**Overground gait trainer: a powered leg exoskeleton on a rolling frame**

**Who and why**
- Rehabilitation clinics buy it for adults who can't yet walk or hold themselves up.
- It moves the patient's hips and knees through a walking pattern while one therapist pushes and steers.

**Patient**
- Up to 100 kg and 1.50 to 1.90 m tall: hip to knee 380 to 480 mm, knee to ankle 370 to 460 mm, hip breadth 320 to 420 mm.
- Strapped in seated if possible (hips 600 mm above the floor in a wheelchair), then raised to standing.
- One therapist resets the machine between patients in ten minutes.

**Performance**
- Walking speed up to 0.25 m/s.
- Hip: 90° forward, 15° back. Knee: 90°.
- Raises and holds a slack 16 kg leg straight out.
- Runs on 24 V, with six hours of walking per charge.

**Loads**
- Body support 1,000 N; each forearm 250 N; each foot 500 N; each shin 900 N.

**Safety**
- A stop or power loss must not drop the patient or a leg.
- Stable on a 10° slope with the patient fully raised.
- 25 mm finger clearance between moving parts and frame (ISO 13854).

**Size and mass**
- Passes a 900 mm clear doorway.
- No higher than 1,800 mm at any setting, to pass the low doors of clinic store rooms.
- No more than 110 kg without the patient.

**Volume, cost and maker**
- 100 a year, with a works cost of 15,000 euros.
- The maker is a small metalworking shop with two fitters for assembly. There is money for one costly production tool, besides jigs that the shop makes itself.

**Design reasoning**

**What the patient asks of the machine**

Three cases size most of it: 100 kg hanging in the harness, a slack leg held straight out, and the reaction when a drive pushes a limb.

At the longest leg the patient's part is 16 × 9.81 × 0.42 = 66 N m at the hip. By estimated masses, the machine's shank, foot and thigh add about 46 N m. So the hip must give 112 N m briefly. I estimate about 33 N m on average for walking, still to be tested.

An 800 mm stride at 0.25 m/s takes 3.2 s. The knee's fastest eighth is about 30° in 0.4 s, or 75°/s.

**Holding the body without a boom**

An overhead boom must clear a 1.90 m patient's head, so it breaks the 1,800 mm limit. I carry the patient at the pelvis instead, with padded loops round the thighs. One end of each is clamped to a pelvis plate and the other buckles to a hip plate. Shoulder straps only steady the trunk.

The pelvis plate stands on two 25 mm stainless rods. With the plate fully forward, each takes 500 N × 168 mm = 84 N m, which is 55 MPa. An index pin sets the depth in 10 mm steps.

**A frame that is open in front**

Two rails, two uprights and three cross members are sawn from 50 × 50 × 2 steel tube and welded in a jig. Beyond the jig this needs no tool of its own, which suits the cost aim. The patient enters from the front, so the lower members lie behind. A straight 940 mm leg swung 20° back puts the heel about 450 mm behind the hip; the nearest member starts at 550. The rails stand 710 mm apart: 20 mm less on each side would leave the knee covers 5 mm at the widest setting, where fingers need 25.

Four swivelling castors carry the frame. The rear pair lock while the patient gets in. Their short pedals stay within the wheels' 66 mm sweep; long ones, turned out, would make the machine 923 mm wide, too much for the doorway.

**Lifting 100 kg from behind**

Two powered columns would have to stay in step. One central 24 V actuator pushes the carriage, which runs on two 20 mm hardened rods. Patient, carriage and legs weigh about 165 kg, so the load is 1,620 N against a rated 3,000 N. The actuator's screw locks itself. With a closed length of 500 mm and a clevis 50 mm high, the clevis would come within 10 mm of the actuator body at the bottom. A 10 mm longer rod and a clevis 40 mm high keep them 25 mm apart.

With the pelvis plate fully forward the patient's 981 N acts 341 mm ahead of the actuator. With the legs and arms, the overhang comes to about 450 N m. Over bushings 267 mm apart on two rods, that is 450 / 0.267 / 2 = 840 N each, against 4,400 N static. At the lowest setting a rod sees 140 N m, or 179 MPa; shaft steel yields above 300 MPa even in its soft core.

The carriage is two aluminium plates held 60 mm apart by cheeks and posts. A screw with right-hand and left-hand threads moves both pelvis arms together, 4 mm of width per turn. Each arm slides on two rods 116 mm apart in plain bronze bushes 80 mm long. An estimated 270 N m on an arm puts 2,330 N on each bush, 1.5 MPa on average. With both arms loaded so at the narrowest setting, a guide rod sees 2,330 N × 110 mm = 256 N m, or 326 MPa. The hardened skin bears that, but the core 1 mm below it sees 293 MPa, which leaves almost no reserve; a thicker rod or a stronger steel has to be worked out.

**One drive, used four times**

A linear actuator on a 60 mm crank has only 37 mm of lever at the ends of 105° of travel. It would need 3.1 kN, and about 80 mm/s in mid-travel. A rotary drive on the joint axis keeps its torque at every angle.

I choose a frameless motor with a 160:1 strain wave gear:
- Torque: 0.48 × 160 = 77 N m before losses, so the gear's 47 N m sets the rating. Its 123 N m peak is only a tenth above the estimated 112.
- Speed: 4,000 / 160 = 25 rpm, or 150°/s, twice the need.
- Holding: a spring-applied 0.75 N m brake on the motor shaft holds 120 N m at the joint. A button in the cover releases it.
- Overhung leg: a 50 × 80 × 13 crossed roller bearing carries it.

A 10 mm pin in a blind groove stops each joint just over a degree past its range. Hips and knees share the whole module, so the fitters learn one build. Housings and hubs are turned, with each motor's stator and front bearing seats cut in one chucking.

**Where the one tool goes**

Four drives a machine need 400 equal covers a year, in a deep, stepped shape that can't be folded from sheet. The mould goes there. The cover is ABS with a 2.5 mm wall and 1° of draft, open towards the core. Side holes are drilled in a jig afterwards, so the mould needs no side slides. Most other pieces are cut, folded, milled, turned or sewn.

**Legs that change length**

Each milled 6061 link has ribs that guide a 12 × 40 mm bar in 7075-T6, with 0.2 mm of play. Two M8 screws and a steel strip clamp it anywhere in 120 mm, and a 5 mm scale shows the setting. Pinned holes would only give steps. A 500 N foot load acts 80 mm inboard of the bar: 40 N m, or 52 MPa at a screw hole.

**Shin, forearm and foot**

The shin support is a gate that swings aside to let the leg in. Its 8 × 65 mm arm carries 900 N × 110 mm = 99 N m, or 143 MPa, under a third of the yield point of 7075-T6, about 460 MPa. A 10 mm hardened shoulder on the star knob passes right through the post and locks it.

The armrest is 25 × 3 mm stainless tube. A 250 N load, 227 mm ahead of the stem, gives 55 MPa.

The ankle is unpowered: a spring lifts the toe. A load of 500 N at the toe, 140 mm out, puts 2,330 N on a stop peg at 30 mm radius. The foot plate is folded from 5 mm sheet.

**Power, cables and stops**

A 25.2 V, 28 Ah battery holds 706 Wh, or 118 W for six hours. It sits with the controller in a folded box behind the carriage. Each leg has an 8 mm harness in two lengths, to the hip's driver and on to the knee's, with slack for every setting. Its plugs pass 18 mm holes one after the other, and split grommets follow. Two stop buttons in series cut the drive power and the brake coils through separate channels, without software.

**Building and servicing**

Frame first, then actuator and carriage with its rods. Each leg goes on whole, held by six screws at the hip. Armrests, gates, cuffs, harness, electrics and name board follow. Six side screws free a drive cover for service.

**Check against the brief**

- Patient sizes: met. Thigh 370 to 490 mm, shank 355 to 475 mm, 304 to 444 mm between the hip pads.
- Seated entry: missed. The hips go no lower than 750 mm, set by the actuator's 510 mm closed length. The patient needs a raised couch. Getting down to 600 takes a two-stage lift, with 450 mm of travel in place of 300 and a closed length of 510 − 150 = 360 mm, and lower lift rods; their clearance to legs and cross members has to be worked out. The top, 1,050 mm, suits the tallest.
- Ten-minute reset: to be tested. Leg lengths need a hexagon key and must be set before strapping in.
- Speed: met by the drives, 150°/s against 75. Whether one therapist can push and steer on four swivelling castors is to be tested.
- Joint travel: met for each joint on its own, 100° and 20° at the hip and 105° at the knee. The controller limits hip extension at wide settings, keeps the foot of a bent leg off the rear cross members, and bends the knee fully only once the hip is flexed 30°.
- Slack leg: to be tested; an estimated 112 N m against 123 peak and 120 held. The margin is thin, and the brake must do any long hold.
- 24 V: met. Six hours: to be tested.
- Support loads: the sections worked above stay below yield (about 190 MPa for the stainless steels), the guide rods only just; complete load paths are to be tested. The shin pad's centre is 87 mm below the knee, so more than 78 N m there could exceed 900 N. The controller limits the knee's torque to suit the pad's height, here to 75 N m.
- Stop and power loss: missed. Brakes and lift screw hold by the sums above, still to be tested, but a leg that mustn't drop needs half as much again in reserve: a brake of 112 × 1.5 / 160 = 1.05 N m, and a gear whose momentary peak is above 168 N m. A stronger brake alone would no longer slip before the gear's peak, so the two have to be worked out together, with the housings and the cover round them.
- Slope: about 20° sideways by estimate (358 mm half track, mass centre 985 mm up), and slightly under 19° forwards; to be tested. Rolling away: missed. Facing downhill, the locked rear pair bears only (339 − 174) / 962 = 17% of the weight and would need a friction coefficient of about 1.0, so the front pair must lock too.
- Finger clearance: missed at the front castors. As the patient rises, the feet pass them; at the widest setting the ankle springs reach 312 mm from the middle, and a castor turned inwards 380 − 66 = 314. Elsewhere the lift keeps 25 mm at the name board and between clevis and actuator body, and the knee covers pass the rails with 25 mm at the widest setting. Only the foot leads and their rubber grommets, which give, stand out further.
- Doorway: met. 826 mm with castors trailing, at most 2 × (380 + 66) = 892 with them turned out.
- Height: met, about 1,570 mm fully raised.
- Mass: 85 to 96 kg by estimate; to be weighed.
- Cost: not costed; pieces and the two fitters' hours at 100 a year have to be worked out before release. The common drive, the single mould and the standard tube serve it.

**What comes next**

The model that follows lacks these changes; 1, 3 and 4 hold up its release.
1. Choose the brake and gear before the cover's mould is cut.
2. Design the lower lift; until then, patients enter only from a raised couch.
3. Fit front castors that lock, and get 25 mm between them and the ankle springs.
4. Settle the guide rods' size and steel.

design.py (build123d, millimetres) builds the pieces and their assembly, and ends with product, the parts list, where each made piece names the folder of its shop programs. Its other words: bodies: what moves as one, the first standing still; joins: how the copies of a body hold; joints: a tree, each at 0 in the pose drawn; stops: copies that meet at the end of a range; couples: gears, screws, belts and cables; rolls: how it runs on the floor; springs: their two ends; cables: drawn only; order: each copy with the way it comes from, and how far; show: about six seconds of the product at work; along: threaded on before the wire is fixed; carries: the load of its use; yearly: how many are made in a year; spec: the ratings, loads, sizes and flows of such a product; drives: what moves each axis; tools: tool points with their payload. Part 1 of 5:

FILE: design.py
"""Wheeled gait trainer: two powered legs on a lifting pelvis in a white tube frame.

x runs across, y backward, z up; the hip axes lie at y = 0. Right and left are the patient's.
"""

import math

from build123d import *


# ---- Pose and ranges
HIP_Z = 925
THIGH, THIGH_RANGE = 405, (370, 490)  # hip to knee
SHANK, SHANK_RANGE = 420, (355, 475)  # knee to ankle
HIP_FLEXION = {"right": -4, "left": 24}
KNEE_FLEXION = {"right": 8, "left": 3}
TOE_DOWN = {"right": -8, "left": 4}
HIP_RANGE, KNEE_RANGE, ANKLE_RANGE = (-20, 100), (-2, 105), (-15, 25)
SITTING_DOWN = 30  # hip flexion that lets the knee bend right up, clear of the lift rod
LIFT_RANGE = (-175, 125)
PELVIS, PELVIS_RANGE = 370, (320, 460)  # between the hip plates
SIDES = {"right": -1, "left": 1}

# ---- Frame
TUBE, TUBE_WALL, TUBE_CORNER = 50, 2, 4
FRAME_X, FRAME_TOP = 380, 1446  # the knee covers pass the rails with 25 at the widest pelvis, for fingers
RAIL_Z, RAIL_FRONT, RAIL_REAR = 125, -296, 726
UPRIGHT_Y = 325
CROSS_Y, LOW_CROSS_Y = 625, 575  # between the rails, and under them; both lie behind the heels' path
CROSS_LENGTH, LOW_CROSS_LENGTH = 2 * FRAME_X - TUBE, 2 * FRAME_X + TUBE
UPRIGHT_LENGTH = FRAME_TOP - RAIL_Z - TUBE // 2
VENT_D = 5
CAP_T, CAP_DEPTH = 4, 12
BOARD_W, BOARD_H, BOARD_T = 2 * FRAME_X + TUBE, 250, 3
CASTOR_Y = (-266, 696)
CASTOR_HEIGHT, CASTOR_TRAIL, CASTOR_SWIVEL = 97, 22, {"front": -30, "rear": 0}
WHEEL_D, WHEEL_W, WHEEL_GAP, TYRE_T = 75, 13, 34, 6
BOSS_D, BOSS_FLANGE_D, BOSS_FLANGE_T, BOSS_LENGTH = 20, 32, 3, 18

# ---- Lift
ROD_D, ROD_LENGTH, ROD_X, ROD_Y, ROD_TOP = 20, 880, 270, 375, 1394
ROD_LUG_W, ROD_LUG_T, ROD_SHIM = 30, 8, 2  # the shim is peeled to suit the weldment
BUSHING_W, BUSHING_L, BUSHING_H, BUSHING_SHOULDER, BUSHING_AXIS, BUSHING_HOLES = 60, 54, 50, 35, 25, (45, 32)  # linear set, size 20
BUSHING_HEIGHTS, RISER_WINDOW = (95, -172), (46, 50)
ACTUATOR_Y, ACTUATOR_EYE_W, ACTUATOR_PIN_D = 326, 24, 10
ACTUATOR_LUG_H, ACTUATOR_LUG_T, ACTUATOR_LUG_WELD = 40, 6, 45
LOAD_PIN_LENGTH, LOAD_PIN_HEAD = 60, 16
CLEVIS_HEIGHT, CLEVIS_SIZE, CLEVIS_HOLES, CLEVIS_ROOT = -115, (45, 40, 70), (28, 24), 38  # it stops 25 above the actuator's case, for fingers
ACTUATOR_LENGTH = HIP_Z + CLEVIS_HEIGHT - RAIL_Z

# ---- Carriage; heights count from the hip axis
PLATE_W, PLATE_TOP, FRONT_BOTTOM, REAR_BOTTOM, PLATE_CORNER = 634, 180, -20, -200, 4
FRONT_T, STRIP_T, REAR_T, REAR_Y = 4, 2, 8, 270  # 25 or more from name board and uprights, for fingers (ISO 13854)
STIFFENER_H, STIFFENER_T, STIFFENER_SCREWS = 40, 10, (-210, -70, 70, 210)
RISER_DEPTH = ROD_Y - BUSHING_AXIS - REAR_Y
CHEEK_W, CHEEK_T, CHEEK_X, CHEEK_TOP, CHEEK_BOTTOM = 60, 20, 299, 175, -15
CHEEK_SCREWS = (160, 31)
FRONT_Y = REAR_Y - REAR_T - CHEEK_W
WINDOW_OUTER, WINDOW_BOTTOM, WINDOW_TOP = 262, 33, 129
SCREW_Y, SCREW_HEIGHT = FRONT_Y + CHEEK_W // 2, 77
LEAD_D, LEAD, JOURNAL_D, JOURNAL_BUSH_D, JOURNAL_FLANGE = 12, 2, 8, 12, (16, 2)  # Tr12x2
END_SHIM_D, END_SHIM_T, END_PLAY = 14, 1, 0.2  # DIN 988; a shim at each shoulder of the screw is picked to leave this end play
SCREW_SHOULDER = CHEEK_X - CHEEK_T / 2 - JOURNAL_FLANGE[1] - END_SHIM_T - END_PLAY / 2
KNOB_X, KNOB_D, KNOB_T, KNOB_HUB_D, KNOB_LENGTH = 346, 50, 12, 26, 30
GUIDE_D, GUIDE_SPREAD, GUIDE_SEAT, GUIDE_BUSH_D = 20, 58, 12, 32  # plain bronze bushes with the outer sizes of LM20LUU
SLIDE_L, SLIDE_W, SLIDE_H, SLIDE_GROOVE, SLIDE_SCREWS = 80, 45, 160, 3, (-33, -16, 16, 33)
SLIDE_X = CHEEK_X - CHEEK_T // 2 - SLIDE_L - (PELVIS_RANGE[1] - PELVIS) // 2
GUIDE_END = CHEEK_X - CHEEK_T // 2 + GUIDE_SEAT
NUT_D, NUT_SCREWS = 20, 14.5
POST_D, POST_X, POST_HEIGHTS = 16, 45, (160, -5)
HARNESS_D, LIFT_LEAD_D, FOOT_LEAD_D = 8, 5, 2.5
HARNESS_HOLE, GROMMET_D = (200, -45), 18  # an XT60 plug, 16 x 8, and the signal plug pass one after the other

# ---- Electrics, seen from behind
BOX_W, BOX_H, BOX_DEPTH, BOX_HEIGHT, BOX_T, BOX_FLANGE, BOX_SCREWS = 470, 200, 95, 25, 1.5, 16, 180
BATTERY_AT, BATTERY_SIZE, BATTERY_HOLES = (105, 50), (190, 140, 75), (210, 90)
CONTROLLER_AT, CONTROLLER_SIZE, CONTROLLER_HOLES = (-75, 68), (120, 90), (112, 82)
CONTACTOR_AT, FUSE_AT, TERMINAL_AT, EAR_PITCH = (-185, 85), (-185, 25), (-88, -8), 56
STOP_AT, SWITCH_AT, JACK_AT, PANEL_AT, PANEL_HOLES = (-180, -55), (-120, -70), (-75, -70), (90, 5), (140, 75)
CONTROLLER_PLUGS = {"supply": (2, 38), "panel": (40, 38), "pendant": (-54, -18), "contactor": (-40, 38), "stop": (-42, -38), "key": (-26, -38), "bus": (-9, -38),
                    "lift rail": (53, -8), "lift": (32, -38), "height": (8, -38), "load": (20, 38)}
BOX_OUTLETS = {"lift": (60, 45), "load": (-70, 56), "pendant": (-35, 75)}  # in the box's floor
PENDANT_AT, PENDANT_SIZE, HOLDER_WALL, HOLDER_HOLES = (-55, 30), (56, 120, 28), 6, 40
PCB_T, STANDOFF = 1.6, 10

# ---- Pelvis arms and armrests
HIP_PLATE_T, HIP_PLATE_R, HIP_PLATE_TOP, HIP_PLATE_HEEL, TANG_H = 12, 58, 117, 135, 80
HIP_PLATE_REAR = SCREW_Y - SLIDE_W / 2 + SLIDE_GROOVE
HIP_PAD_T, HIP_PAD_INSET = 8, 7
SOCKET, SOCKET_H, SOCKET_Y, SOCKET_DEPTH, SOCKET_HOLES = 50, 120, 170, 110, (37, 52)
SOCKET_KNOB, ARM_INDEX, INDEX_D, THRUST_D = 38, (0, 20, 40), 8, 14  # the index holes that set the armrest's height, and the knob's hub that presses the tube
ARM_D, ARM_WALL, ARM_BEND_R, ARM_SWIVEL = 25, 3, 60, 3.5
ARM_RUNS, ARM_BENDS = (129, 415, 115), (87, 75)  # stem, rest and handle; the two bends between them
GRIP_D, GRIP_START = 40, 245
ARM_PAD_SIZE, ARM_PAD_AT, ARM_PAD_HOLES, SADDLE_H = (95, 260, 32), 170, 60, 21

# ---- Drive module; z runs outward from the face of the link above, -y down the limb
HEAD_R, LINK_W, LINK_LENGTH, LINK_GAP, LINK_T = 59, 72, 305, 2, 10
LINK_FACE = LINK_GAP + LINK_T
RIB_TOP, RIB_OUTER, RIB_FROM, RIB_TO = 34, 32.9, 62, 300
BAR_W, BAR_T, BAR_PLAY = 40, 12, 0.2
BAR_OUT = LINK_FACE + BAR_T
CLAMP_FIRST, CLAMP_PITCH, CLAMP_SLOT_W, CLAMP_RECESS_W, CLAMP_RECESS = 80, 40, 8.5, 23, 6.2
CLAMP_STRIP_W, CLAMP_STRIP_T = 22, 6
TICK_PITCH, TICK_LENGTHS, TICK_DEPTH = 5, (14, 8), 0.3  # the length scale, read at the cover's end
BAR_TRAVEL, BAR_TOP = THIGH_RANGE[1] - THIGH_RANGE[0], 15
CUFF_AT, CUFF_HOLE_X, CUFF_HOLE_PITCH = (150, 260), 27, 40
THIGH_HEAD_R = 58
LIMIT_R, LIMIT_D, LIMIT_OUT, OVERRUN = 48, 10, 6, 1  # a pin in a groove stops each joint just past its range
SEAL_D, SEAL_T, HUB_D = 72, 6, 58
ROLLER_D, ROLLER_BORE, ROLLER_Z, ROLLER_T = 80, 50, 9, 13  # CRBH5013
PINCH = 0.15  # a clamped bearing ring stands so far proud of its pocket
PILOT_D, PILOT, HUB_PCD, DOWEL_R = 20, 3, 38, 24
CLAMP_DISC_D, CLAMP_DISC_T, CLAMP_DISC_SPIGOT = 60, 4, 3
HUB_SHIM_D = 25  # a shim under the clamp disc is picked 0.02 thinner than its gap, so that the screws clamp the ring and the disc stays flat
FLEX_Z, FLEX_BOSS_T, FLEX_PCD, FLEX_D = ROLLER_Z + ROLLER_T + CLAMP_DISC_T, 3, 30, 62.6
FLEX_PIN_D, FLEX_PIN_LENGTH, FLEX_PIN_SEAT = 4, 16, 5  # ISO 8748 in H12 holes
SPLINE_D, SPLINE_Z, SPLINE_T, SPLINE_PCD, RATIO = 85, 36, 7, 76, 160  # size 25 flat cup set
HOUSING_D, HOUSING_PCD, HOUSING_BORE, HOUSING_TOP = 105, 96, 68, 41
O_RING_CORD, O_RING_ROOM, O_RING_SEAT = 1.5, 4, 1.15
MOTOR_D, MOTOR_FLANGE_TOP, MOTOR_WEB, MOTOR_TOP, CAP_PCD, LEAD_HOLE_Z = 86, 50, 47, 80, 78, 75
STATOR_D, STATOR_BORE, STATOR_Z, STATOR_T, WINDING = 69, 42, 62, 10, 6
ROTOR_D, ROTOR_BORE, ROTOR_Z, ROTOR_T = 41, 25, 61, 12
FRONT_BEARING, FRONT_BEARING_Z = (17, 26, 5), 49  # 6803-2RS, the fixed bearing
RETAINER_D, RETAINER_T, RETAINER_PCD = 41, 1.5, 34
REAR_BEARING, REAR_BEARING_Z, WAVE_WASHER_T, CAP_SPIGOT = (15, 24, 5), 77, 1.5, 1.5  # 6802-2RS, floating under a wave washer
SHAFT_BORE, SHAFT_NOSE_D, SHAFT_TAIL_D, SHAFT_START, SHAFT_END, SHAFT_FLAT = 8, 14, 12, 33, 104, 0.5
GENERATOR_Z, ENCODER_RING_T = 35, 4
CIRCLIP_T, GROOVE_W, NOSE_GROOVE_D, TAIL_GROOVE_D = 1, 1.1, 13.4, 11.5  # DIN 471
ROD_SEAL_D, ROD_SEAL_T = 10, 2  # keeps the gear's grease out of the hollow shaft
BRAKE_Z, BRAKE_D, BRAKE_T, BRAKE_PCD = 85, 56, 13, 48
RELEASE_R, RELEASE_D = 38, 12  # the brake's release button, flush in the drum's face
ENCODER_D, ENCODER_T, ENCODER_PCD = 42, 7, 33
SENSOR_ROD_D, SENSOR_FOOT_D, SENSOR_FOOT = 6, 5, 10
MAGNET_D, MAGNET_T, MAGNET_Z, MAGNET_SEAT, AIR_GAP = 4, 3, SHAFT_END + 0.5, 2, 0.8
TRAY_W, TRAY_T, TRAY_HOLE_X, TRAY_HOLES_AT = 64, 2, 26.5, (72, 222)
DRIVER_AT, DRIVER_SIZE, DRIVER_HOLES, PLUG_DEPTH = 137, (42, 84, 28), 60, 3
JOINT_BOARD_SIZE, JOINT_BOARD_HOLES = (42, 84), (34, 76)
JOINT_PLUGS = {"encoder": (0, 36), "brake": (-13, 27), "bus": (0, -36), "foot": (12, -27)}
COVER_WALL, COVER_DRAFT, COVER_EDGE, COVER_BLEND = 2.5, 1, 5, 1.2
DRUM_DEPTH, DRUM_CHAMFER = 101, 7
LONG_BOX_DEPTH = 52
HIGH_BOX_W, HIGH_BOX_LENGTH, HIGH_BOX_DEPTH = 58, 190, 91
COVER_SCREWS_AT, COVER_SCREW_Z = (90, 148, 206), 29
CABLE_IN_Z, CABLE_OUT_AT = 93, 282

# ---- Cuffs and shin gates; x runs inward from the link's inner face, -y forward
CUFF_W, CUFF_FRONT, CUFF_BACK, CUFF_R, CUFF_H, CUFF_T = 148, 78, 98, 58, 90, 5
SHELL_T, SHELL_H, SHELL_START, SHELL_END = 5, 60, 14, 92
BAND_WASHER_D, BAND_WASHER_T, BAND_SQUEEZE = 15, 1.2, 2  # ISO 7093, drawn down into the padding
FLAP_END, FLAP_CORNER = 14, 12
FLAP_OPEN, UNDONE_LENGTH = 38, 200
WEBBING_T, WEBBING_W, BUCKLE_GAP = 1.5, 40, 9
GATE_PIN_AT, GATE_PIN_D, GATE_PIN_LENGTH = (-37, -115), 25, 56  # pin
LOCK_D, LOCK_LENGTH, LOCK_THREAD, LOCK_ENGAGED = 10, 40, 13, 8  # shoulder screw ISO 7379
GATE_RANGE, GATE_STOP_D, GATE_STOP_REACH, BRACKET_FRONT = (0, 90), 6, (38.5, 19), 26
BRACKET_T, BRACKET_H, BRACKET_HEAD, BRACKET_START = 8, 60, 40, 16
BARREL_D, BARREL_FLAT, GATE_H, GATE_T, GATE_END, GATE_SCREW_PITCH = 30, 10, 66, 8, 105, 40
GATE_AT = CUFF_AT[0] - BRACKET_H // 2 - GATE_H // 2
GATE_SLOT, GATE_SLOT_PITCH, GATE_SCREW_X = (38, 76), 22, 74
SHIN_X, SHIN_W, SHIN_H, SHIN_T, SHIN_R, SHIN_WING, SHIN_CORNER = 84, 136, 260, 16, 40, 60, 24
SHIN_COVER_H, SHIN_COVER_T = 200, 3
SHIN_PLATE_H, SHIN_PLATE_T, SHIN_PLATE_WING = 136, 5, 35
SHIN_CLAMPS, SHIN_SQUEEZE = (-44, 44), 1  # the bars that hold the pad on its plate, drawn down into it
SHIN_FRONT = GATE_PIN_AT[1] + BARREL_FLAT + GATE_T + SHIN_PLATE_T
CALF_AT, CALF_BACK = 165, 55
TAIL_W, TAIL_LENGTH, LONG_TAIL_LENGTH = 22, 230, 310
HOSE_D, HOSE_BORE, HOSE_AT, HOSE_Y, HOSE_BEND_R = 7, 4, 192, 47, 26
NIPPLE = [(2.8, 0), (4.2, 0), (4.2, 5), (5, 5), (4, 10), (2.8, 10)]  # barbed
PINCH_CLAMP_SIZE, PINCH_CLAMP_AT, HOSE_CLIP_W = (17, 20, 11), {"right": 20.5, "left": 47}, 5  # above the bulb
HOSE_WAYS = {"right": [(-35, 0, 0), (-78, -44, 2), (-78, -44, -53)],
             "left": [(40, 0, 0), (62, -45, 18), (56, -152, 62), (50, -170, -30), (50, -170, -92)]}

# ---- Ankles and feet; from the ankle axis
ANKLE_TAIL, ANKLE_HEAD, ANKLE_GAP = 58, 52, 4
ANKLE_PIN_D, ANKLE_PIN_FLANGE, ANKLE_BUSH_D, ANKLE_BUSH_L, ANKLE_BUSH_FLANGE = 20, 38, 23, 11.5, (30, 1.5)  # ISO 3547
ANKLE_BOSS_D, ANKLE_BOSS_OUT, ANKLE_BOSS_PILOT, ANKLE_BOSS_FLANGE, ANKLE_PCD = 30, 12, 28, (50, 4), 40
ANKLE_BRACKET_T, ANKLE_BRACKET_SCREWS = 8, [(-48, -52), (5, -52), (55, -52)]
STOP_R, STOP_D, SPRING_DROP, HEEL_PEG_Y, SPRING_OUT = 30, 12, 46, 104, 12
STOP_COLLAR_D, STOP_COLLAR_T, STOP_SPIGOT = 20, 3, 4  # the stop peg stands on its collar, with a spigot in the ankle bracket
PEG_D, PEG_EYE_D, PEG_EYE_T, PEG_THREAD = 14, 8, 3, 7
SPRING_D, SPRING_WIRE, SPRING_COILS, SPRING_FREE = 20, 2.8, 18, 85  # 6.8 N/mm; lengths run to the middle of each hook's wire; 4.5 N m lift the toe of a level foot
FOOT_W, FOOT_T, FOOT_DROP, FOOT_HEEL, FOOT_TOE, FOOT_CHEEK_END, FOOT_BEND_R = 125, 5, 74, 100, 140, 105, 6
SOLE_T, INSOLE_T, SOLE_INSET = 5, 3, 12
FOOT_STRAP_T, FOOT_STRAP_W, INSTEP_AT, HEEL_AT = 1.5, 22, (-78, -45), (48, -20)  # (y, z) of their screws
STRAP_REACH, STRAP_SLOPE, RATCHET_BASE = 62, 34, 5
FORCE_SENSORS_Y, CLIP_AT, CLIP_REACH = (-100, 55), (72, -52), 8

# ---- Back and harness; heights count from the hip axis
BACK_T, BACK_TOP, BACK_WAIST_W, BACK_W, BACK_SHOULDER, BACK_EDGE = 10, 495, 200, 340, 260, 3
BACK_WINDOW, BACK_WINDOW_HEIGHT, BACK_WINDOWS_X = (50, 160), 350, (-112.5, -37.5, 37.5, 112.5)
BACK_PAD_W, BACK_PAD_H, BACK_PAD_T, BACK_PAD_HEIGHT, BACK_PAD_CORNER = 365, 300, 25, 352, 45
BACK_Y = FRONT_Y - FRONT_T - BACK_T
SUPPORT, SUPPORT_RANGE, SUPPORT_STEP = 110, (90, 130), 10  # from the hip axes back to the pelvis pad
SUPPORT_T, SUPPORT_BOTTOM, SUPPORT_TOP, SUPPORT_NECK, PELVIS_PAD_SIZE = 8, -30, 190, 80, (180, 110, 15)
SUPPORT_ROD_D, SUPPORT_ROD_X, SUPPORT_HEIGHT, SUPPORT_WASHER_D = 25, 35, 50, 30
SUPPORT_BLOCK, SUPPORT_BLOCK_HOLES, DOG_D, DOG_LENGTH = (120, 80, 35), (96, 56), 5.5, 4
SUPPORT_Y = SUPPORT + PELVIS_PAD_SIZE[2]
SUPPORT_ROD_LENGTH = SUPPORT_BLOCK[2] + SUPPORT_RANGE[1] - SUPPORT_RANGE[0]
BELT_W, BELT_FRONT, BELT_R, BELT_H, BELT_T, BELT_HEIGHT, BELT_SCREWS = 290, -115, 105, 108, 5, 142, 60
BELT_VENT_D, BELT_VENT_PITCH, BELT_VENT_ROWS, BELT_VENT_COLUMNS = 4, 18, 9, 17
WAIST_STRAP_HEIGHT = 125
SHOULDER_W, SHOULDER_T, SHOULDER_X, SHOULDER_HEIGHT, SHOULDER_SPLAY = 50, 5, 102, 465, 6
CHEST_STRAP_W = 25
SEAT_T, SEAT_X, SEAT_HEIGHT = 5, 23, -15
LEG_STRAP_LENGTH, LEG_STRAP_LAP, LEG_STRAP_SPLAY = 185, 50, 4
HIP_TAB_AT, HIP_TAB_OUT, HIP_TAB_DROP = (85, 98), HIP_PAD_T + 2, 75  # the leg straps buckle to these
EYE_W, EYE_T, EYE_BAR, LOOP_BACK = 50, 4, 6, 42
CLAMP_SIZE, CLAMP_HOLES = (44, 20, 4), (-11, 11)  # the bars that hold belt and straps

# ---- Holes and screws
PITCH = {3: 0.5, 4: 0.7, 5: 0.8, 6: 1, 8: 1.25, 10: 1.5, 12: 1.75}
CLEAR = {3: 3.4, 4: 4.5, 5: 5.5, 6: 6.6, 8: 9, 10: 11}
KEY = {3: 2.5, 4: 3, 5: 4, 6: 5, 8: 6, 10: 8}
LEAD_IN = 0.4
SLIP = 0.02  # play for a part that is slid in
BEARING_PRESS, DOWEL_PRESS, BUSH_PRESS = 0.01, 0.02, 0.04
UP, DOWN, EAST, WEST, BACKWARD, FORWARD = (0, 0, 1), (0, 0, -1), (1, 0, 0), (-1, 0, 0), (0, 1, 0), (0, -1, 0)
STANDING = (Align.CENTER, Align.CENTER, Align.MIN)
HOLES = []  # each hole as it is drawn, for the drill lists


def polar(radius, angle):
    return radius * math.cos(math.radians(angle)), radius * math.sin(math.radians(angle))


def circle_of(diameter, count, z, first=0):
    return [(*polar(diameter / 2, first + k * 360 / count), z) for k in range(count)]


def corners_of(size, z, middle=(0, 0)):
    return [(middle[0] + i * size[0] / 2, middle[1] + j * size[1] / 2, z) for i in (-1, 1) for j in (-1, 1)]


def hole(spots, way, d, depth, how="drill", blind=False, sink=0):
    """Holes from the spots along way; how: drill, tap, ream or bore. A blind thread's core runs three pitches deeper."""
    HOLES.extend(dict(at=tuple(spot), way=way, d=d, depth=depth, how=how, blind=blind, sink=sink) for spot in spots)
    with Locations(*[Plane(spot, z_dir=way) for spot in spots]):
        Cylinder(d / 2, depth, align=STANDING, mode=Mode.SUBTRACT)
        if how == "tap" and blind:
            Cylinder((d - PITCH[d]) / 2, depth + 3 * PITCH[d], align=STANDING, mode=Mode.SUBTRACT)
        if sink:
            Cone(sink / 2, d / 2, (sink - d) / 2, align=STANDING, mode=Mode.SUBTRACT)


def countersunk(spots, way, thread, depth):
    """For ISO 10642 heads."""
    hole(spots, way, CLEAR[thread], depth, sink=round(2.24 * thread, 1))


def turned(profile):
    """The half section of a round piece, from corners (diameter, z) or (diameter, z, chamfer)."""
    points = []
    for k, corner in enumerate(profile):
        here = Vector(corner[0] / 2, corner[1])
        near = [Vector(p[0] / 2, p[1]) for p in (profile[k - 1], profile[(k + 1) % len(profile)])]
        points += [here + (p - here).normalized() * corner[2] for p in near] if len(corner) > 2 else [here]
    return Plane.XZ * Face(Wire.make_polygon(points))


def ring(bore, outside, z, height):
    return turned([(bore, z), (outside, z), (outside, z + height), (bore, z + height)])


def rounded_path(corners, aside=0):
    """Lines and arcs through corners (x, y) or (x, y, radius), moved aside to the left."""
    points = [Vector(*c[:2]) for c in corners]
    ways = [(b - a).normalized() for a, b in zip(points, points[1:])]
    left = [Vector(-w.Y, w.X) for w in ways]
    edges, here = [], points[0] + left[0] * aside
    for k in range(1, len(points) - 1):
        turn = math.atan2(ways[k - 1].cross(ways[k]).Z, ways[k - 1].dot(ways[k]))
        radius, hand = corners[k][2], math.copysign(1, turn)
        centre = points[k] - ways[k - 1] * radius * math.tan(abs(turn) / 2) + left[k - 1] * radius * hand
        arc = [centre + n * (aside - radius * hand) for n in (left[k - 1], (left[k - 1] + left[k]).normalized(), left[k])]
        edges += [Edge.make_line(here, arc[0]), Edge.make_three_point_arc(*arc)]
        here = arc[2]
    return edges + [Edge.make_line(here, points[-1] + left[-1] * aside)]


def strip(corners, thickness):
    """The section of a bent strip; the corners give the face on its right, and it thickens to the left."""
    a, b = rounded_path(corners), rounded_path(corners, thickness)
    return Face(Wire([*a, Edge.make_line(a[-1] @ 1, b[-1] @ 1), *b, Edge.make_line(b[0] @ 0, a[0] @ 0)]))


def outline(corners):
    """A flat shape from corners (x, y, radius)."""
    start = [(a + b) / 2 for a, b in zip(corners[0][:2], corners[-1][:2])]
    return Face(Wire(rounded_path([start, *corners, start]))).clean()


def tube_section():
    with BuildSketch() as section:
        RectangleRounded(TUBE, TUBE, TUBE_CORNER)
        RectangleRounded(TUBE - 2 * TUBE_WALL, TUBE - 2 * TUBE_WALL, TUBE_CORNER - TUBE_WALL, mode=Mode.SUBTRACT)
    return section.sketch


def round_piece(profile):
    with BuildPart() as piece:
        revolve(turned(profile), Axis.Z)
    return piece.part


def ring_piece(bore, outside, z, height, edge=0.2):
    return round_piece([(bore, z, edge), (outside, z, edge), (outside, z + height, edge), (bore, z + height, edge)])


# ==== Frame
def make_rail():
    with BuildPart() as rail:
        extrude(Plane.XZ.offset(-RAIL_REAR) * tube_section(), RAIL_REAR - RAIL_FRONT)
        hole([(0, y, -TUBE / 2) for y in CASTOR_Y], UP, BOSS_D + 0.5, TUBE_WALL)
    return rail.part


def make_upright():
    with BuildPart() as upright:
        extrude(tube_section(), UPRIGHT_LENGTH)
    return upright.part


def make_cross_member():
    with BuildPart() as member:
        extrude(Plane.YZ * tube_section(), CROSS_LENGTH / 2, both=True)
        hole([(0, 0, -TUBE / 2)], UP, VENT_D, TUBE_WALL)
    return member.part


def make_top_member():
    return make_cross_member()


def make_low_cross_member():
    with BuildPart() as member:
        extrude(Plane.YZ * tube_section(), LOW_CROSS_LENGTH / 2, both=True)
    return member.part


BOSS_PROFILE = [(0, 0), (BOSS_FLANGE_D, 0, LEAD_IN), (BOSS_FLANGE_D, BOSS_FLANGE_T), (BOSS_D, BOSS_FLANGE_T), (BOSS_D, BOSS_LENGTH, 1), (0, BOSS_LENGTH)]


def make_castor_boss():
    with BuildPart() as boss:
        revolve(turned(BOSS_PROFILE), Axis.Z)
        hole([(0, 0, 0)], UP, 12, BOSS_LENGTH, "tap")
    return boss.part


def make_rod_lug():
    """Welded across the back of an upright."""
    near, far = (FRAME_X - ROD_X + s * (TUBE / 2 - TUBE_CORNER) for s in (-1, 1))
    root, half = UPRIGHT_Y + TUBE / 2 - ROD_Y, ROD_LUG_W / 2
    with BuildPart() as lug:
        extrude(outline([(far, root, 1), (far, half, 12), (-half, half, 14), (-half, -half, 14), (near + root + half, -half, 10), (near, root, 1)]), ROD_LUG_T, dir=DOWN)
        hole([(0, 0, 0)], DOWN, CLEAR[8], ROD_LUG_T)
    return lug.part


def make_actuator_lug():
    """A gusset, welded to the front and the top of both cross members."""
    low, rear = (y - TUBE / 2 - ACTUATOR_Y for y in (LOW_CROSS_Y, CROSS_Y))
    eye, tube = ACTUATOR_LUG_H / 2, TUBE / 2
    steps = [(low, -tube - ACTUATOR_LUG_WELD, 1), (low, -tube, 1), (rear, -tube, 1), (rear, tube, 1), (rear + ACTUATOR_LUG_WELD, tube, 1)]
    back = [(rear + ACTUATOR_LUG_WELD, tube + eye, 10), (low, tube + eye, 40), (low / 2, eye, 40)]
    with BuildPart() as lug:
        extrude(outline([(-eye, -eye, 16), *steps, *back, (-eye, eye, 16)]), ACTUATOR_LUG_T, dir=UP)
        hole([(0, 0, 0)], UP, ACTUATOR_PIN_D + 0.5, ACTUATOR_LUG_T)
    return lug.part


def make_name_board():
    with BuildPart() as board:
        with BuildSketch():
            RectangleRounded(BOARD_W, BOARD_H, 2)
        extrude(amount=BOARD_T)
    return board.part


def make_tube_cap():
    inside = TUBE - 2 * TUBE_WALL  # its oversize ribs are drawn pressed flat, as they lie in the tube
    with BuildPart() as cap:
        with BuildSketch():
            RectangleRounded(TUBE, TUBE, TUBE_CORNER)
        extrude(amount=CAP_T)
        chamfer(cap.edges().group_by(Axis.Z)[-1], 1)
        with BuildSketch():
            RectangleRounded(inside, inside, TUBE_CORNER - TUBE_WALL)
            Rectangle(inside - 5, inside - 5, mode=Mode.SUBTRACT)
        extrude(amount=-CAP_DEPTH)
    return cap.part


def make_castor_stem():
    top = CASTOR_HEIGHT
    return round_piece([(0, 55), (14, 55), (14, 83), (40, 83), (40, top, 3), (12, top), (12, top + 15, 1), (0, top + 15)])


def castor_hood(pedal):
    with BuildPart() as hood:
        with BuildSketch(Plane.YZ):
            with Locations((CASTOR_TRAIL, WHEEL_D / 2)):
                Circle(WHEEL_D / 2 - 3)
            with Locations((0, 50)):
                RectangleRounded(42, 65.6, 6)
            if pedal:  # the rear pair lock while the patient gets in; the pedal stays within the wheels' sweep
                with Locations((CASTOR_TRAIL + 18, 70)):
                    SlotOverall(44, 8, rotation=-12)
        extrude(amount=WHEEL_GAP / 2 - 0.5, both=True)
        hole([(0, 0, 83)], DOWN, 14.1, 28.1)
        hole([(-WHEEL_GAP / 2, CASTOR_TRAIL, WHEEL_D / 2)], EAST, 8.1, WHEEL_GAP)
    return hood.part


def make_castor_hood():
    return castor_hood(False)


def make_braked_castor_hood():
    return castor_hood(True)


def make_castor_wheels():
    inner, outer, rim = WHEEL_GAP / 2, WHEEL_GAP / 2 + WHEEL_W, WHEEL_D - 2 * TYRE_T
    half = [(8, inner), (rim, inner), (rim, outer), (rim - 14, outer + 2), (0, outer + 3)]
    return round_piece(half + [(d, -z) for d, z in half[::-1]])


def make_castor_tyre():
    with BuildPart() as tyre:
        revolve(ring(WHEEL_D - 2 * TYRE_T, WHEEL_D, -WHEEL_W / 2, WHEEL_W), Axis.Z)
        fillet([e for e in tyre.edges().filter_by(GeomType.CIRCLE) if e.radius > WHEEL_D / 2 - 1], 3)
    return tyre.part


# ==== Lift
def make_lift_rod():
    with BuildPart() as rod:
        revolve(turned([(0, 0), (ROD_D, 0, 1), (ROD_D, ROD_LENGTH, 1), (0, ROD_LENGTH)]), Axis.Z)
        hole([(0, 0, 0)], UP, 8, 20)
        hole([(0, 0, ROD_LENGTH)], DOWN, 8, 20)
    return rod.part


def make_rod_shim():
    return ring_piece(8.4, ROD_D, 0, ROD_SHIM)


def make_lift_bushing():
    with BuildPart() as block:
        Box(BUSHING_W, BUSHING_L, BUSHING_SHOULDER, align=STANDING)
        Box(32, BUSHING_L, BUSHING_H, align=STANDING)
        hole([(0, -BUSHING_L / 2, BUSHING_AXIS)], BACKWARD, ROD_D + 0.05, BUSHING_L)
        hole(corners_of(BUSHING_HOLES, 0), UP, CLEAR[5], BUSHING_H)
    return block.part


def make_riser():
    with BuildPart() as riser:
        Box(BUSHING_W, BUSHING_L, RISER_DEPTH, align=STANDING)
        with BuildSketch(Plane.XZ):
            with Locations((0, RISER_DEPTH / 2)):
                RectangleRounded(*RISER_WINDOW, 10)
        extrude(amount=BUSHING_L / 2, both=True, mode=Mode.SUBTRACT)
        hole(corners_of(BUSHING_HOLES, 0), UP, 5, 11.5, "tap", blind=True)
        hole(corners_of(BUSHING_HOLES, RISER_DEPTH), DOWN, 5, 11.5, "tap", blind=True)
    return riser.part


PISTON_LOW, PISTON_T, ACTUATOR_MOTOR_Y = 125, 25, 50


def make_actuator_case():
    neck = PISTON_LOW + PISTON_T + LIFT_RANGE[1] - LIFT_RANGE[0]
    with BuildPart() as case:
        with BuildSketch(Plane.YZ):
            with Locations((0, 10)):
                SlotCenterToCenter(20, 26, rotation=90)
        extrude(amount=ACTUATOR_EYE_W / 2, both=True)
        with BuildSketch(Plane.XY.offset(26)):
            with Locations((0, ACTUATOR_MOTOR_Y / 2)):
                SlotCenterToCenter(ACTUATOR_MOTOR_Y, 54, rotation=90)
        extrude(amount=50)
        with Locations((0, ACTUATOR_MOTOR_Y, 76)):
            Cylinder(24, 115, align=STANDING)
        revolve(turned([(0, 76), (40, 76), (40, neck + 15), (26.1, neck + 15), (26.1, neck), (30, neck), (30, PISTON_LOW), (0, PISTON_LOW)]), Axis.Z)
        hole([(-ACTUATOR_EYE_W / 2, 0, 0)], EAST, ACTUATOR_PIN_D + 0.1, ACTUATOR_EYE_W)
    return case.part


def make_actuator_rod():
    foot = PISTON_LOW - ACTUATOR_LENGTH - LIFT_RANGE[0]
    with BuildPart() as rod:
        revolve(turned([(0, foot), (29.9, foot), (29.9, foot + PISTON_T), (26, foot + PISTON_T), (26, -28), (22, -28), (22, 13), (0, 13)]), Axis.Z)
        with Locations((0, 0, -1)):
            Box(ACTUATOR_EYE_W, 24, 28)
        hole([(-ACTUATOR_EYE_W / 2, 0, 0)], EAST, ACTUATOR_PIN_D + 0.1, ACTUATOR_EYE_W)
    return rod.part


def make_load_pin():
    return round_piece([(0, -LOAD_PIN_LENGTH), (ACTUATOR_PIN_D, -LOAD_PIN_LENGTH, 1), (ACTUATOR_PIN_D, 0), (20, 0), (20, LOAD_PIN_HEAD, 1), (0, LOAD_PIN_HEAD)])


def make_clevis():
    wide, high, deep = CLEVIS_SIZE
    with BuildPart() as clevis:
        Box(wide, high, deep, align=STANDING)
        with Locations((0, 0, CLEVIS_ROOT)):
            Box(ACTUATOR_EYE_W + 0.4, high, deep, align=STANDING, mode=Mode.SUBTRACT)
        hole(corners_of(CLEVIS_HOLES, 0), UP, 6, 14, "tap", blind=True)
        hole([(-wide / 2, 0, ACTUATOR_Y - REAR_Y)], EAST, ACTUATOR_PIN_D + 0.2, wide)
    return clevis.part


# ==== Carriage
CHEEK_SPOTS = [(s * CHEEK_X, h) for s in (-1, 1) for h in CHEEK_SCREWS]
GUIDE_HEIGHTS = [SCREW_HEIGHT + s * GUIDE_SPREAD for s in (-1, 1)]
POST_SPOTS = [(s * POST_X, h) for s in (-1, 1) for h in POST_HEIGHTS]
HARNESS_SPOTS = [(s * HARNESS_HOLE[0], HARNESS_HOLE[1]) for s in (-1, 1)]
BUSHING_SPOTS = [(s * ROD_X, h) for s in (-1, 1) for h in BUSHING_HEIGHTS]
RISER_SPOTS = [spot for middle in BUSHING_SPOTS for spot in corners_of(BUSHING_HOLES, 0, middle)]
STIFFENER_SPOTS = [(x, REAR_BOTTOM + STIFFENER_H / 2) for x in STIFFENER_SCREWS]
SUPPORT_SPOTS = [(s * SUPPORT_ROD_X, SUPPORT_HEIGHT) for s in (-1, 1)]
BOX_SPOTS = corners_of((2 * BOX_SCREWS, BOX_H + BOX_FLANGE + 2), 0, (0, BOX_HEIGHT))
EAR_SPOTS = [(x + s * EAR_PITCH / 2, y) for x, y in (CONTACTOR_AT, FUSE_AT, TERMINAL_AT) for s in (-1, 1)]
HOLDER_SPOTS = [(PENDANT_AT[0], PENDANT_AT[1] + s * HOLDER_HOLES / 2) for s in (-1, 1)]


def at_level(spots, z):
    return [(*spot[:2], z) for spot in spots]


def carriage_outline(width, bottom):
    with BuildSketch() as plate:
        with Locations((0, (PLATE_TOP + bottom) / 2)):
            RectangleRounded(width, PLATE_TOP - bottom, PLATE_CORNER)
    return plate.sketch


def make_front_plate():
    inner = PELVIS_RANGE[0] / 2
    with BuildPart() as plate:
        extrude(carriage_outline(PLATE_W, FRONT_BOTTOM), FRONT_T)
        with BuildSketch():
            with Locations(*[(s * (inner + WINDOW_OUTER) / 2, (WINDOW_TOP + WINDOW_BOTTOM) / 2) for s in (-1, 1)]):
                RectangleRounded(WINDOW_OUTER - inner, WINDOW_TOP - WINDOW_BOTTOM, 3)
        extrude(amount=FRONT_T, mode=Mode.SUBTRACT)
        hole(at_level(CHEEK_SPOTS + POST_SPOTS, 0), UP, CLEAR[6], FRONT_T)
        hole(at_level(SUPPORT_SPOTS, 0), UP, SUPPORT_WASHER_D + 2, FRONT_T)
    return plate.part


def make_front_strip():
    with BuildPart() as cover:
        extrude(Pos((PLATE_W / 2 + WINDOW_OUTER) / 2, 0) * carriage_outline(PLATE_W / 2 - WINDOW_OUTER, FRONT_BOTTOM), STRIP_T / 2, both=True)
        hole([(CHEEK_X, h, -STRIP_T / 2) for h in CHEEK_SCREWS], UP, CLEAR[6], STRIP_T)
    return cover.part


def make_stiffener():
    with BuildPart() as bar:
        Box(PLATE_W, STIFFENER_H, STIFFENER_T, align=STANDING)
        hole([(x, 0, 0) for x in STIFFENER_SCREWS], UP, 6, STIFFENER_T, "tap")
    return bar.part


def make_rear_plate():
    with BuildPart() as plate:
        extrude(carriage_outline(PLATE_W, REAR_BOTTOM), -REAR_T)
        countersunk(at_level(CHEEK_SPOTS + POST_SPOTS + STIFFENER_SPOTS, 0), DOWN, 6, REAR_T)
        hole(at_level(HARNESS_SPOTS, 0), DOWN, GROMMET_D, REAR_T)
        hole(corners_of(CLEVIS_HOLES, 0, (0, CLEVIS_HEIGHT)), DOWN, CLEAR[6], REAR_T)
        countersunk(at_level(RISER_SPOTS, -REAR_T), UP, 5, REAR_T)
        hole(corners_of(BATTERY_HOLES, 0, BATTERY_AT), DOWN, 5, REAR_T, "tap")
        hole(BOX_SPOTS + at_level(EAR_SPOTS, 0), DOWN, 4, REAR_T, "tap")
        hole(corners_of(CONTROLLER_HOLES, 0, CONTROLLER_AT), DOWN, 3, REAR_T, "tap")
    return plate.part


def make_cheek():
    with BuildPart() as cheek:
        with Locations((0, 0, CHEEK_BOTTOM)):
            Box(CHEEK_T, CHEEK_W, CHEEK_TOP - CHEEK_BOTTOM, align=STANDING)
        hole([(0, -CHEEK_W / 2, h) for h in CHEEK_SCREWS], BACKWARD, 6, 14, "tap", blind=True)
        hole([(0, CHEEK_W / 2, h) for h in CHEEK_SCREWS], FORWARD, 6, 14, "tap", blind=True)
        hole([(-CHEEK_T / 2, 0, h) for h in GUIDE_HEIGHTS], EAST, GUIDE_D + 0.01, GUIDE_SEAT, "bore", blind=True, sink=GUIDE_D + 1)
        countersunk([(CHEEK_T / 2, 0, h) for h in GUIDE_HEIGHTS], WEST, 6, CHEEK_T - GUIDE_SEAT)
        hole([(-CHEEK_T / 2, 0, SCREW_HEIGHT)], EAST, JOURNAL_BUSH_D, CHEEK_T, "ream", sink=JOURNAL_BUSH_D + 1)
    return cheek.part


POST_PROFILE = [(0, 0), (POST_D, 0, LEAD_IN), (POST_D, CHEEK_W, LEAD_IN), (0, CHEEK_W)]


def make_post():
    with BuildPart() as post:
        revolve(turned(POST_PROFILE), Axis.Z)
        hole([(0, 0, 0)], UP, 6, 17, "tap", blind=True)
        hole([(0, 0, CHEEK_W)], DOWN, 6, 17, "tap", blind=True)
    return post.part


def make_slide_block():
    groove = PELVIS / 2 + HIP_PLATE_T / 2 - SLIDE_X
    with BuildPart() as block:
        Box(SLIDE_L, SLIDE_W, SLIDE_H, align=(Align.MIN, Align.CENTER, Align.CENTER))
        with Locations((groove, -SLIDE_W / 2, 0)):
            Box(HIP_PLATE_T + 0.2, 2 * SLIDE_GROOVE, SLIDE_H, mode=Mode.SUBTRACT)
        hole([(0, 0, s * GUIDE_SPREAD) for s in (-1, 1)], EAST, GUIDE_BUSH_D + 0.05, SLIDE_L, "bore", sink=GUIDE_BUSH_D + 1)
        hole([(0, 0, 0)], EAST, NUT_D + 0.1, SLIDE_L, "bore", sink=NUT_D + 1)
        hole([(0, s * NUT_SCREWS, 0) for s in (-1, 1)], EAST, 4, 6.5, "tap", blind=True)
        hole([(groove, -SLIDE_W / 2 + SLIDE_GROOVE, z) for z in SLIDE_SCREWS], BACKWARD, CLEAR[6], SLIDE_W - SLIDE_GROOVE)
    return block.part


def make_guide_rod():
    end, d = GUIDE_END, GUIDE_D - 0.02
    return round_piece([(0, 16 - end), (6, 16 - end), (6, -end), (d, -end, 1), (d, end, 1), (6, end), (6, end - 16), (0, end - 16)])


def make_guide_bushing():
    return ring_piece(GUIDE_D + 0.02, GUIDE_BUSH_D, 0, SLIDE_L)


def make_width_screw():
    shoulder, near, far = SCREW_SHOULDER, KNOB_X + KNOB_LENGTH - 4, CHEEK_X + CHEEK_T / 2
    journal = JOURNAL_D - 0.04
    return round_piece([(0, -near), (journal, -near, 0.5), (journal, -shoulder), (LEAD_D, -shoulder), (LEAD_D, shoulder), (journal, shoulder), (journal, far, 0.5), (0, far)])


def make_width_nut():
    with BuildPart() as nut:
        revolve(turned([(LEAD_D + 0.1, -5), (37, -5), (37, 0), (NUT_D, 0), (NUT_D, 25, 0.5), (LEAD_D + 0.1, 25)]), Axis.Z)
        hole([(0, s * NUT_SCREWS, 0) for s in (-1, 1)], DOWN, CLEAR[4], 5)
    return nut.part


def flanged_bush(bore, outside, length, flange):
    (rim, thick), pressed = flange, outside + BUSH_PRESS
    return round_piece([(bore, -thick), (rim, -thick), (rim, 0), (pressed, 0), (pressed, length - thick, LEAD_IN), (bore, length - thick)])


def make_journal_bush():
    return flanged_bush(JOURNAL_D, JOURNAL_BUSH_D, 16, JOURNAL_FLANGE)


def make_end_shim():
    return ring_piece(JOURNAL_D, END_SHIM_D, 0, END_SHIM_T, edge=0.1)


KNOB_PROFILE = [(JOURNAL_D, 0, LEAD_IN), (KNOB_HUB_D, 0, 1), (KNOB_HUB_D, KNOB_LENGTH - KNOB_T), (KNOB_D, KNOB_LENGTH - KNOB_T, 1.5), (KNOB_D, KNOB_LENGTH, 1.5), (JOURNAL_D, KNOB_LENGTH, LEAD_IN)]


def make_width_knob():
    with BuildPart() as knob:
        revolve(turned(KNOB_PROFILE), Axis.Z)
        hole([(0, KNOB_HUB_D / 2, (KNOB_LENGTH - KNOB_T) / 2)], FORWARD, 5, KNOB_HUB_D / 2 - 2, "tap")
    return knob.part


# ==== Electrics
def make_box():
    r, high, wide = 2 * BOX_T, BOX_H / 2, BOX_W / 2
    hat = [(-high - BOX_FLANGE - 2, 0), (-high + BOX_T, 0, r), (-high + BOX_T, BOX_DEPTH - BOX_T, BOX_T),
           (high - BOX_T, BOX_DEPTH - BOX_T, BOX_T), (high - BOX_T, 0, r), (high + BOX_FLANGE + 2, 0)]
    sides = [(-wide + BOX_T, 0.5), (-wide + BOX_T, BOX_DEPTH - BOX_T, BOX_T), (wide - BOX_T, BOX_DEPTH - BOX_T, BOX_T), (wide - BOX_T, 0.5)]
    with BuildPart() as box:
        extrude(Plane.YZ * strip(hat, BOX_T), wide - r - 1, both=True)
        extrude(Plane.XZ * strip(sides, BOX_T), high - r - 1, both=True)
        hole([(x, y - BOX_HEIGHT, BOX_T) for x, y, _ in BOX_SPOTS], DOWN, CLEAR[4], BOX_T)
        hole(at_level((STOP_AT, SWITCH_AT), BOX_DEPTH), DOWN, 22.3, BOX_T)  # IEC 60947-5-1, 22 mm
        hole([(*JACK_AT, BOX_DEPTH)], DOWN, 8.2, BOX_T)
        hole([(*PANEL_AT, BOX_DEPTH)], DOWN, 16, BOX_T)
        hole(corners_of(PANEL_HOLES, BOX_DEPTH, PANEL_AT) + at_level(HOLDER_SPOTS, BOX_DEPTH), DOWN, CLEAR[4], BOX_T)
        hole([(x, -high, z) for x, z in BOX_OUTLETS.values()], BACKWARD, GROMMET_D, BOX_T)
    return box.part


def with_ears(size, spots, thread):
    """A bought unit that stands on a flange 3 thick."""
    reach = [max(abs(spot[k]) for spot in spots) + 6 for k in (0, 1)]
    with BuildPart() as unit:
        Box(*size, align=STANDING)
        fillet(unit.edges().filter_by(Axis.Z), 3)
        Box(2 * reach[0], 2 * reach[1], 3, align=STANDING)
        hole(spots, UP, CLEAR[thread], 3)
    return unit.part


EARS = [(s * EAR_PITCH / 2, 0, 0) for s in (-1, 1)]
CONTACTOR_SIZE, FUSE_SIZE, TERMINAL_SIZE = (42, 40, 48), (42, 34, 24), (44, 34, 26)


def make_battery():
    return with_ears(BATTERY_SIZE, corners_of(BATTERY_HOLES, 0), 5)


def make_contactor():
    return with_ears(CONTACTOR_SIZE, EARS, 4)


def make_fuse_holder():
    return with_ears(FUSE_SIZE, EARS, 4)


def make_terminal_block():
    return with_ears(TERMINAL_SIZE, EARS, 4)


def bare_board(size, holes):
    with BuildPart() as board:
        with BuildSketch():
            Rectangle(*size)
        extrude(amount=PCB_T)
        hole(corners_of(holes, 0), UP, 3.2, PCB_T)
    return board.part


def make_controller_board():
    return bare_board(CONTROLLER_SIZE, CONTROLLER_HOLES)


def make_joint_board():
    return bare_board(JOINT_BOARD_SIZE, JOINT_BOARD_HOLES)


def make_standoff():
    with BuildPart() as standoff:
        with BuildSketch():
            RegularPolygon(2.75, 6, major_radius=False)
        extrude(amount=STANDOFF)
        with Locations((0, 0, -6)):
            Cylinder(1.5, 6, align=STANDING)
        hole([(0, 0, STANDOFF)], DOWN, 3, 7)
    return standoff.part


def make_stop_button():
    return round_piece([(0, -42), (21, -42), (21, -10), (22, -10), (22, 0), (30, 0), (30, 8), (20, 8), (20, 16), (40, 16, 1), (40, 28, 5), (0, 30)])


def thin_nut(thread, flats, thickness):
    with BuildPart() as nut:
        with BuildSketch():
            RegularPolygon(flats / 2, 6, major_radius=False)
            Circle(thread / 2, mode=Mode.SUBTRACT)
        extrude(amount=thickness)
    return nut.part


def make_panel_nut():
    return thin_nut(22, 27, 5)


def make_jack_nut():
    return thin_nut(8, 13, 4)


def make_charging_socket():
    return round_piece([(0, -13), (6.5, -13), (6.5, -8), (8, -8), (8, 0), (10, 0), (10, 2), (5.6, 2), (5.6, -7), (0, -7)])


def make_key_switch():
    with BuildPart() as switch:
        revolve(turned([(0, -42), (21, -42), (21, -10), (22, -10), (22, 0), (29, 0), (29, 9, 2), (0, 9)]), Axis.Z)
        Box(18, 2.5, 30, align=STANDING)
    return switch.part


def make_touch_panel():
    with BuildPart() as panel:
        with BuildSketch():
            RectangleRounded(185, 120, 8)
        extrude(amount=18)
        with Locations((0, 0, 17)):
            Box(155, 88, 1, align=STANDING, mode=Mode.SUBTRACT)
        hole(corners_of(PANEL_HOLES, 0), UP, 4, 9)
    return panel.part


def make_pendant():
    wide, long, deep = PENDANT_SIZE
    with BuildPart() as pendant:
        with BuildSketch():
            RectangleRounded(wide, long, 12)
        extrude(amount=deep)
        fillet(pendant.edges().group_by(Axis.Z)[-1], 4)
        with Locations((0, -10, deep), (0, -36, deep)):  # lift up, lift down
            Cylinder(9, 2, align=STANDING)
    return pendant.part


def make_pendant_stop():
    return round_piece([(0, 0), (20, 0), (20, 10), (40, 10, 1), (40, 22, 5), (0, 24)])


def make_pendant_holder():
    wide, long, deep = PENDANT_SIZE
    with BuildPart() as holder:
        Box(wide + 4, long / 2, HOLDER_WALL + deep - 1.5, align=STANDING)
        with BuildSketch(Plane.XZ):  # its lips reach over the pendant's rounded edges
            with Locations((0, HOLDER_WALL + deep / 2)):
                room = Rectangle(wide, deep)
            fillet(room.vertices().group_by(Axis.Y)[-1], 4)
        extrude(amount=long, both=True, mode=Mode.SUBTRACT)
        hole([(0, s * HOLDER_HOLES / 2, 0) for s in (-1, 1)], UP, 4, HOLDER_WALL)
    return holder.part


def grommet(wall, bore):
    """Split, so that it goes round a fitted cable; the hole squeezes it shut on the cable."""
    bead, lip = GROMMET_D + 1.2, GROMMET_D + 4
    return round_piece([(bore, -wall - 2), (GROMMET_D - 1, -wall - 2), (bead, -wall - 0.5), (bead, -wall), (GROMMET_D, -wall), (GROMMET_D, 0), (lip, 0), (lip, 2, 1), (bore, 2)])


def make_cover_grommet():
    return grommet(COVER_WALL + 0.5, HARNESS_D)


def make_foot_lead_grommet():
    return grommet(COVER_WALL + 0.5, FOOT_LEAD_D)


def make_plate_grommet():
    return grommet(REAR_T, HARNESS_D)

def make_box_grommet():
    return grommet(BOX_T, LIFT_LEAD_D)


# ==== Pelvis arms and armrests
SOCKET_SPOTS = corners_of(SOCKET_HOLES, 0, (SOCKET_Y, HIP_PLATE_TOP - SOCKET_KNOB))


def hip_outline(inset, rear):
    r, top, low = HIP_PLATE_R - inset, HIP_PLATE_TOP - inset, HIP_PLATE_TOP - TANG_H + inset
    slope = 45
    chin = r * math.tan(math.radians(slope / 2))
    corners = [(rear, top, 1 + inset), (-r, top, r), (-r, -r, r), (chin, -r, r - 1), (chin + r + low, low, 20), (rear, low, 1 + inset)]
    return outline(corners if rear > HIP_PLATE_HEEL else corners[:4] + [(rear, rear - chin - r, 20)])


def output_holes(inner, way, thickness):
    """Pilot, dowel hole and screw holes for a drive's output hub."""
    countersunk(circle_of(HUB_PCD, 6, inner), way, 6, thickness)
    hole([(0, 0, inner)], way, PILOT_D, thickness, "ream")
    hole([(0, DOWEL_R, inner)], way, 4 + SLIP, thickness, "ream")


def limit_groove(span, hand):
    """The limit pin stands over the axis when the limb is straight; hand 1: flexion turns it against the clock."""
    with BuildSketch() as groove:
        with BuildLine():
            swing = CenterArc((0, 0), LIMIT_R, 90 + hand * (span[0] - OVERRUN), hand * (span[1] - span[0] + 2 * OVERRUN))
        SlotArc(swing, LIMIT_D + 0.6)
    return groove.sketch


def hip_plate(side):
    """Its outer face lies at z = 0; x runs backward."""
    inner, way = -side * HIP_PLATE_T, (0, 0, side)
    with BuildPart() as plate:
        extrude(hip_outline(0, HIP_PLATE_REAR), HIP_PLATE_T, dir=(0, 0, -side))
        extrude(limit_groove(HIP_RANGE, -1), LIMIT_OUT + 0.5, dir=(0, 0, -side), mode=Mode.SUBTRACT)
        output_holes(inner, way, HIP_PLATE_T)
        hole([(SOCKET_Y, HIP_PLATE_TOP - SOCKET_KNOB, inner)], way, CLEAR[8], HIP_PLATE_T)  # clears the knob's stud
        countersunk(at_level(SOCKET_SPOTS, inner), way, 6, HIP_PLATE_T)
        hole([(HIP_TAB_AT[0] + x, HIP_TAB_AT[1], inner) for x in CLAMP_HOLES], way, 5, HIP_PLATE_T, "tap")
        hole([(HIP_PLATE_REAR, SCREW_HEIGHT + z, inner / 2) for z in SLIDE_SCREWS], WEST, 6, 15, "tap", blind=True)
    return plate.part


def make_left_hip_plate():
    return hip_plate(SIDES["left"])


def make_right_hip_plate():
    return hip_plate(SIDES["right"])


def make_hip_pad():
    with BuildPart() as pad:
        extrude(hip_outline(HIP_PAD_INSET, HIP_PLATE_HEEL - 10), HIP_PAD_T / 2, both=True)
        with BuildSketch():
            with Locations(HIP_TAB_AT):
                RectangleRounded(CLAMP_SIZE[0] + 4, HIP_TAB_DROP, 4)
        extrude(amount=HIP_PAD_T, both=True, mode=Mode.SUBTRACT)
    return pad.part


def make_arm_socket():
    with BuildPart() as socket:
        with BuildSketch():
            RectangleRounded(SOCKET, SOCKET, 2)
        extrude(amount=-SOCKET_H)
        hole([(0, 0, 0)], DOWN, ARM_D + 0.2, SOCKET_DEPTH, "bore", blind=True, sink=ARM_D + 1.2)
        hole([(-SOCKET / 2, y, z - SOCKET_KNOB) for y, z, _ in corners_of(SOCKET_HOLES, 0)], EAST, 6, 15, "tap", blind=True)
        hole([(SOCKET / 2, 0, -SOCKET_KNOB)], WEST, THRUST_D, SOCKET / 2 - 8, "ream")
        hole([(-SOCKET / 2, 0, -SOCKET_KNOB)], EAST, 8, SOCKET / 2 - 10, "tap")
    return socket.part


def arm_path(start=0):
    """The armrest's middle line, from the foot of its stem or from start along its rest."""
    lead = [ARM_BEND_R * math.tan(math.radians(a / 2)) for a in ARM_BENDS]
    rest, handle = 90 + ARM_BENDS[0], 90 + ARM_BENDS[0] - ARM_BENDS[1]
    elbow = Vector(0, ARM_RUNS[0] + lead[0])
    wrist = elbow + Vector(*polar(lead[0] + ARM_RUNS[1] + lead[1], rest))
    top = wrist + Vector(*polar(lead[1] + ARM_RUNS[2], handle))
    first = [tuple(elbow + Vector(*polar(lead[0] + start, rest)))[:2]] if start else [(0, 0), (elbow.X, elbow.Y, ARM_BEND_R)]
    return Plane.YZ * Wire(rounded_path(first + [(wrist.X, wrist.Y, ARM_BEND_R), (top.X, top.Y)]))


def on_rest(along):
    """A place on the armrest's straight, z up and y backward."""
    return Pos(arm_path(along) @ 0) * Rot(ARM_BENDS[0] - 90, 0, 0)


def armrest(side):
    """The knob's ground shank fits one of the index holes, which sets height and swivel; its hub clamps the tube to the socket's far wall."""
    path, across = arm_path(), Vector(*polar(1, -side * ARM_SWIVEL))
    with BuildPart() as tube:
        with BuildSketch():
            Circle(ARM_D / 2)
            Circle(ARM_D / 2 - ARM_WALL, mode=Mode.SUBTRACT)
        sweep(path=path)
        for s in (-1, 1):
            spot = Plane(on_rest(ARM_PAD_AT + s * ARM_PAD_HOLES / 2))
            hole([tuple(spot.origin + spot.z_dir * ARM_D / 2)], tuple(-spot.z_dir), CLEAR[6], ARM_D)
        hole([tuple(Vector(0, 0, SOCKET_DEPTH - SOCKET_KNOB - rise) - across * ARM_D / 2) for rise in ARM_INDEX], tuple(across), INDEX_D, ARM_D, "ream")
    return tube.part


def make_left_armrest():
    return armrest(SIDES["left"])


def make_right_armrest():
    return armrest(SIDES["right"])


def make_grip():
    path = arm_path(GRIP_START)
    with BuildPart() as grip:
        with BuildSketch(Plane(path @ 0, z_dir=path % 0)):
            Circle(GRIP_D / 2)
            Circle((ARM_D - 1) / 2, mode=Mode.SUBTRACT)
        sweep(path=path)
    return grip.part


def make_grip_plug():
    ribs = ARM_D - 2 * ARM_WALL + 0.8
    return round_piece([(0, -12), (ribs, -12, 1), (ribs, 0), (GRIP_D, 0), (GRIP_D, 4, 2), (0, 4)])


def make_forearm_pad():
    with BuildPart() as pad:
        with BuildSketch():
            RectangleRounded(*ARM_PAD_SIZE[:2], ARM_PAD_SIZE[0] / 2 - 2)
        extrude(amount=ARM_PAD_SIZE[2])
        fillet(pad.edges().group_by(Axis.Z)[-1], 16)
        fillet(pad.edges().group_by(Axis.Z)[0], 10)
        hole([(0, s * ARM_PAD_HOLES / 2, 0) for s in (-1, 1)], UP, 6, 14)
    return pad.part


def make_saddle():
    with BuildPart() as saddle:
        revolve(ring(CLEAR[6], 22, 7, SADDLE_H - 7), Axis.Z)
        Cylinder(ARM_D / 2, 30, rotation=(90, 0, 0), mode=Mode.SUBTRACT)
    return saddle.part


def star_knob(stud):
    """stud: the corners of what stands out of it, from the tip."""
    with BuildPart() as knob:
        with BuildSketch(Plane.XY.offset(20)):
            Circle(19)
            with PolarLocations(22, 6):
                Circle(6.5, mode=Mode.SUBTRACT)
        extrude(amount=13)
        revolve(turned([(0, stud[0][1]), *stud, (18, 0, 1), (20, 20), (26, 20), (26, 35, 2), (0, 35)]), Axis.Z)
    return knob.part


ARM_KNOB_STUD, GATE_KNOB_STUD, SUPPORT_KNOB_STUD = 50, LOCK_LENGTH + LOCK_THREAD, 50
THRUST_LENGTH = (SOCKET - ARM_D) / 2 + 1


def make_armrest_knob():
    shank, hub, plain = INDEX_D - SLIP, THRUST_D - SLIP, THRUST_LENGTH + ARM_D - 1
    return star_knob([(8, -ARM_KNOB_STUD, 0.5), (8, -plain), (shank, -plain), (shank, -THRUST_LENGTH), (hub, -THRUST_LENGTH, 0.5), (hub, 0)])


def make_gate_knob():
    return star_knob([(8, -GATE_KNOB_STUD, 0.5), (8, -LOCK_LENGTH), (LOCK_D - 0.03, -LOCK_LENGTH, 0.3), (LOCK_D - 0.03, 0)])
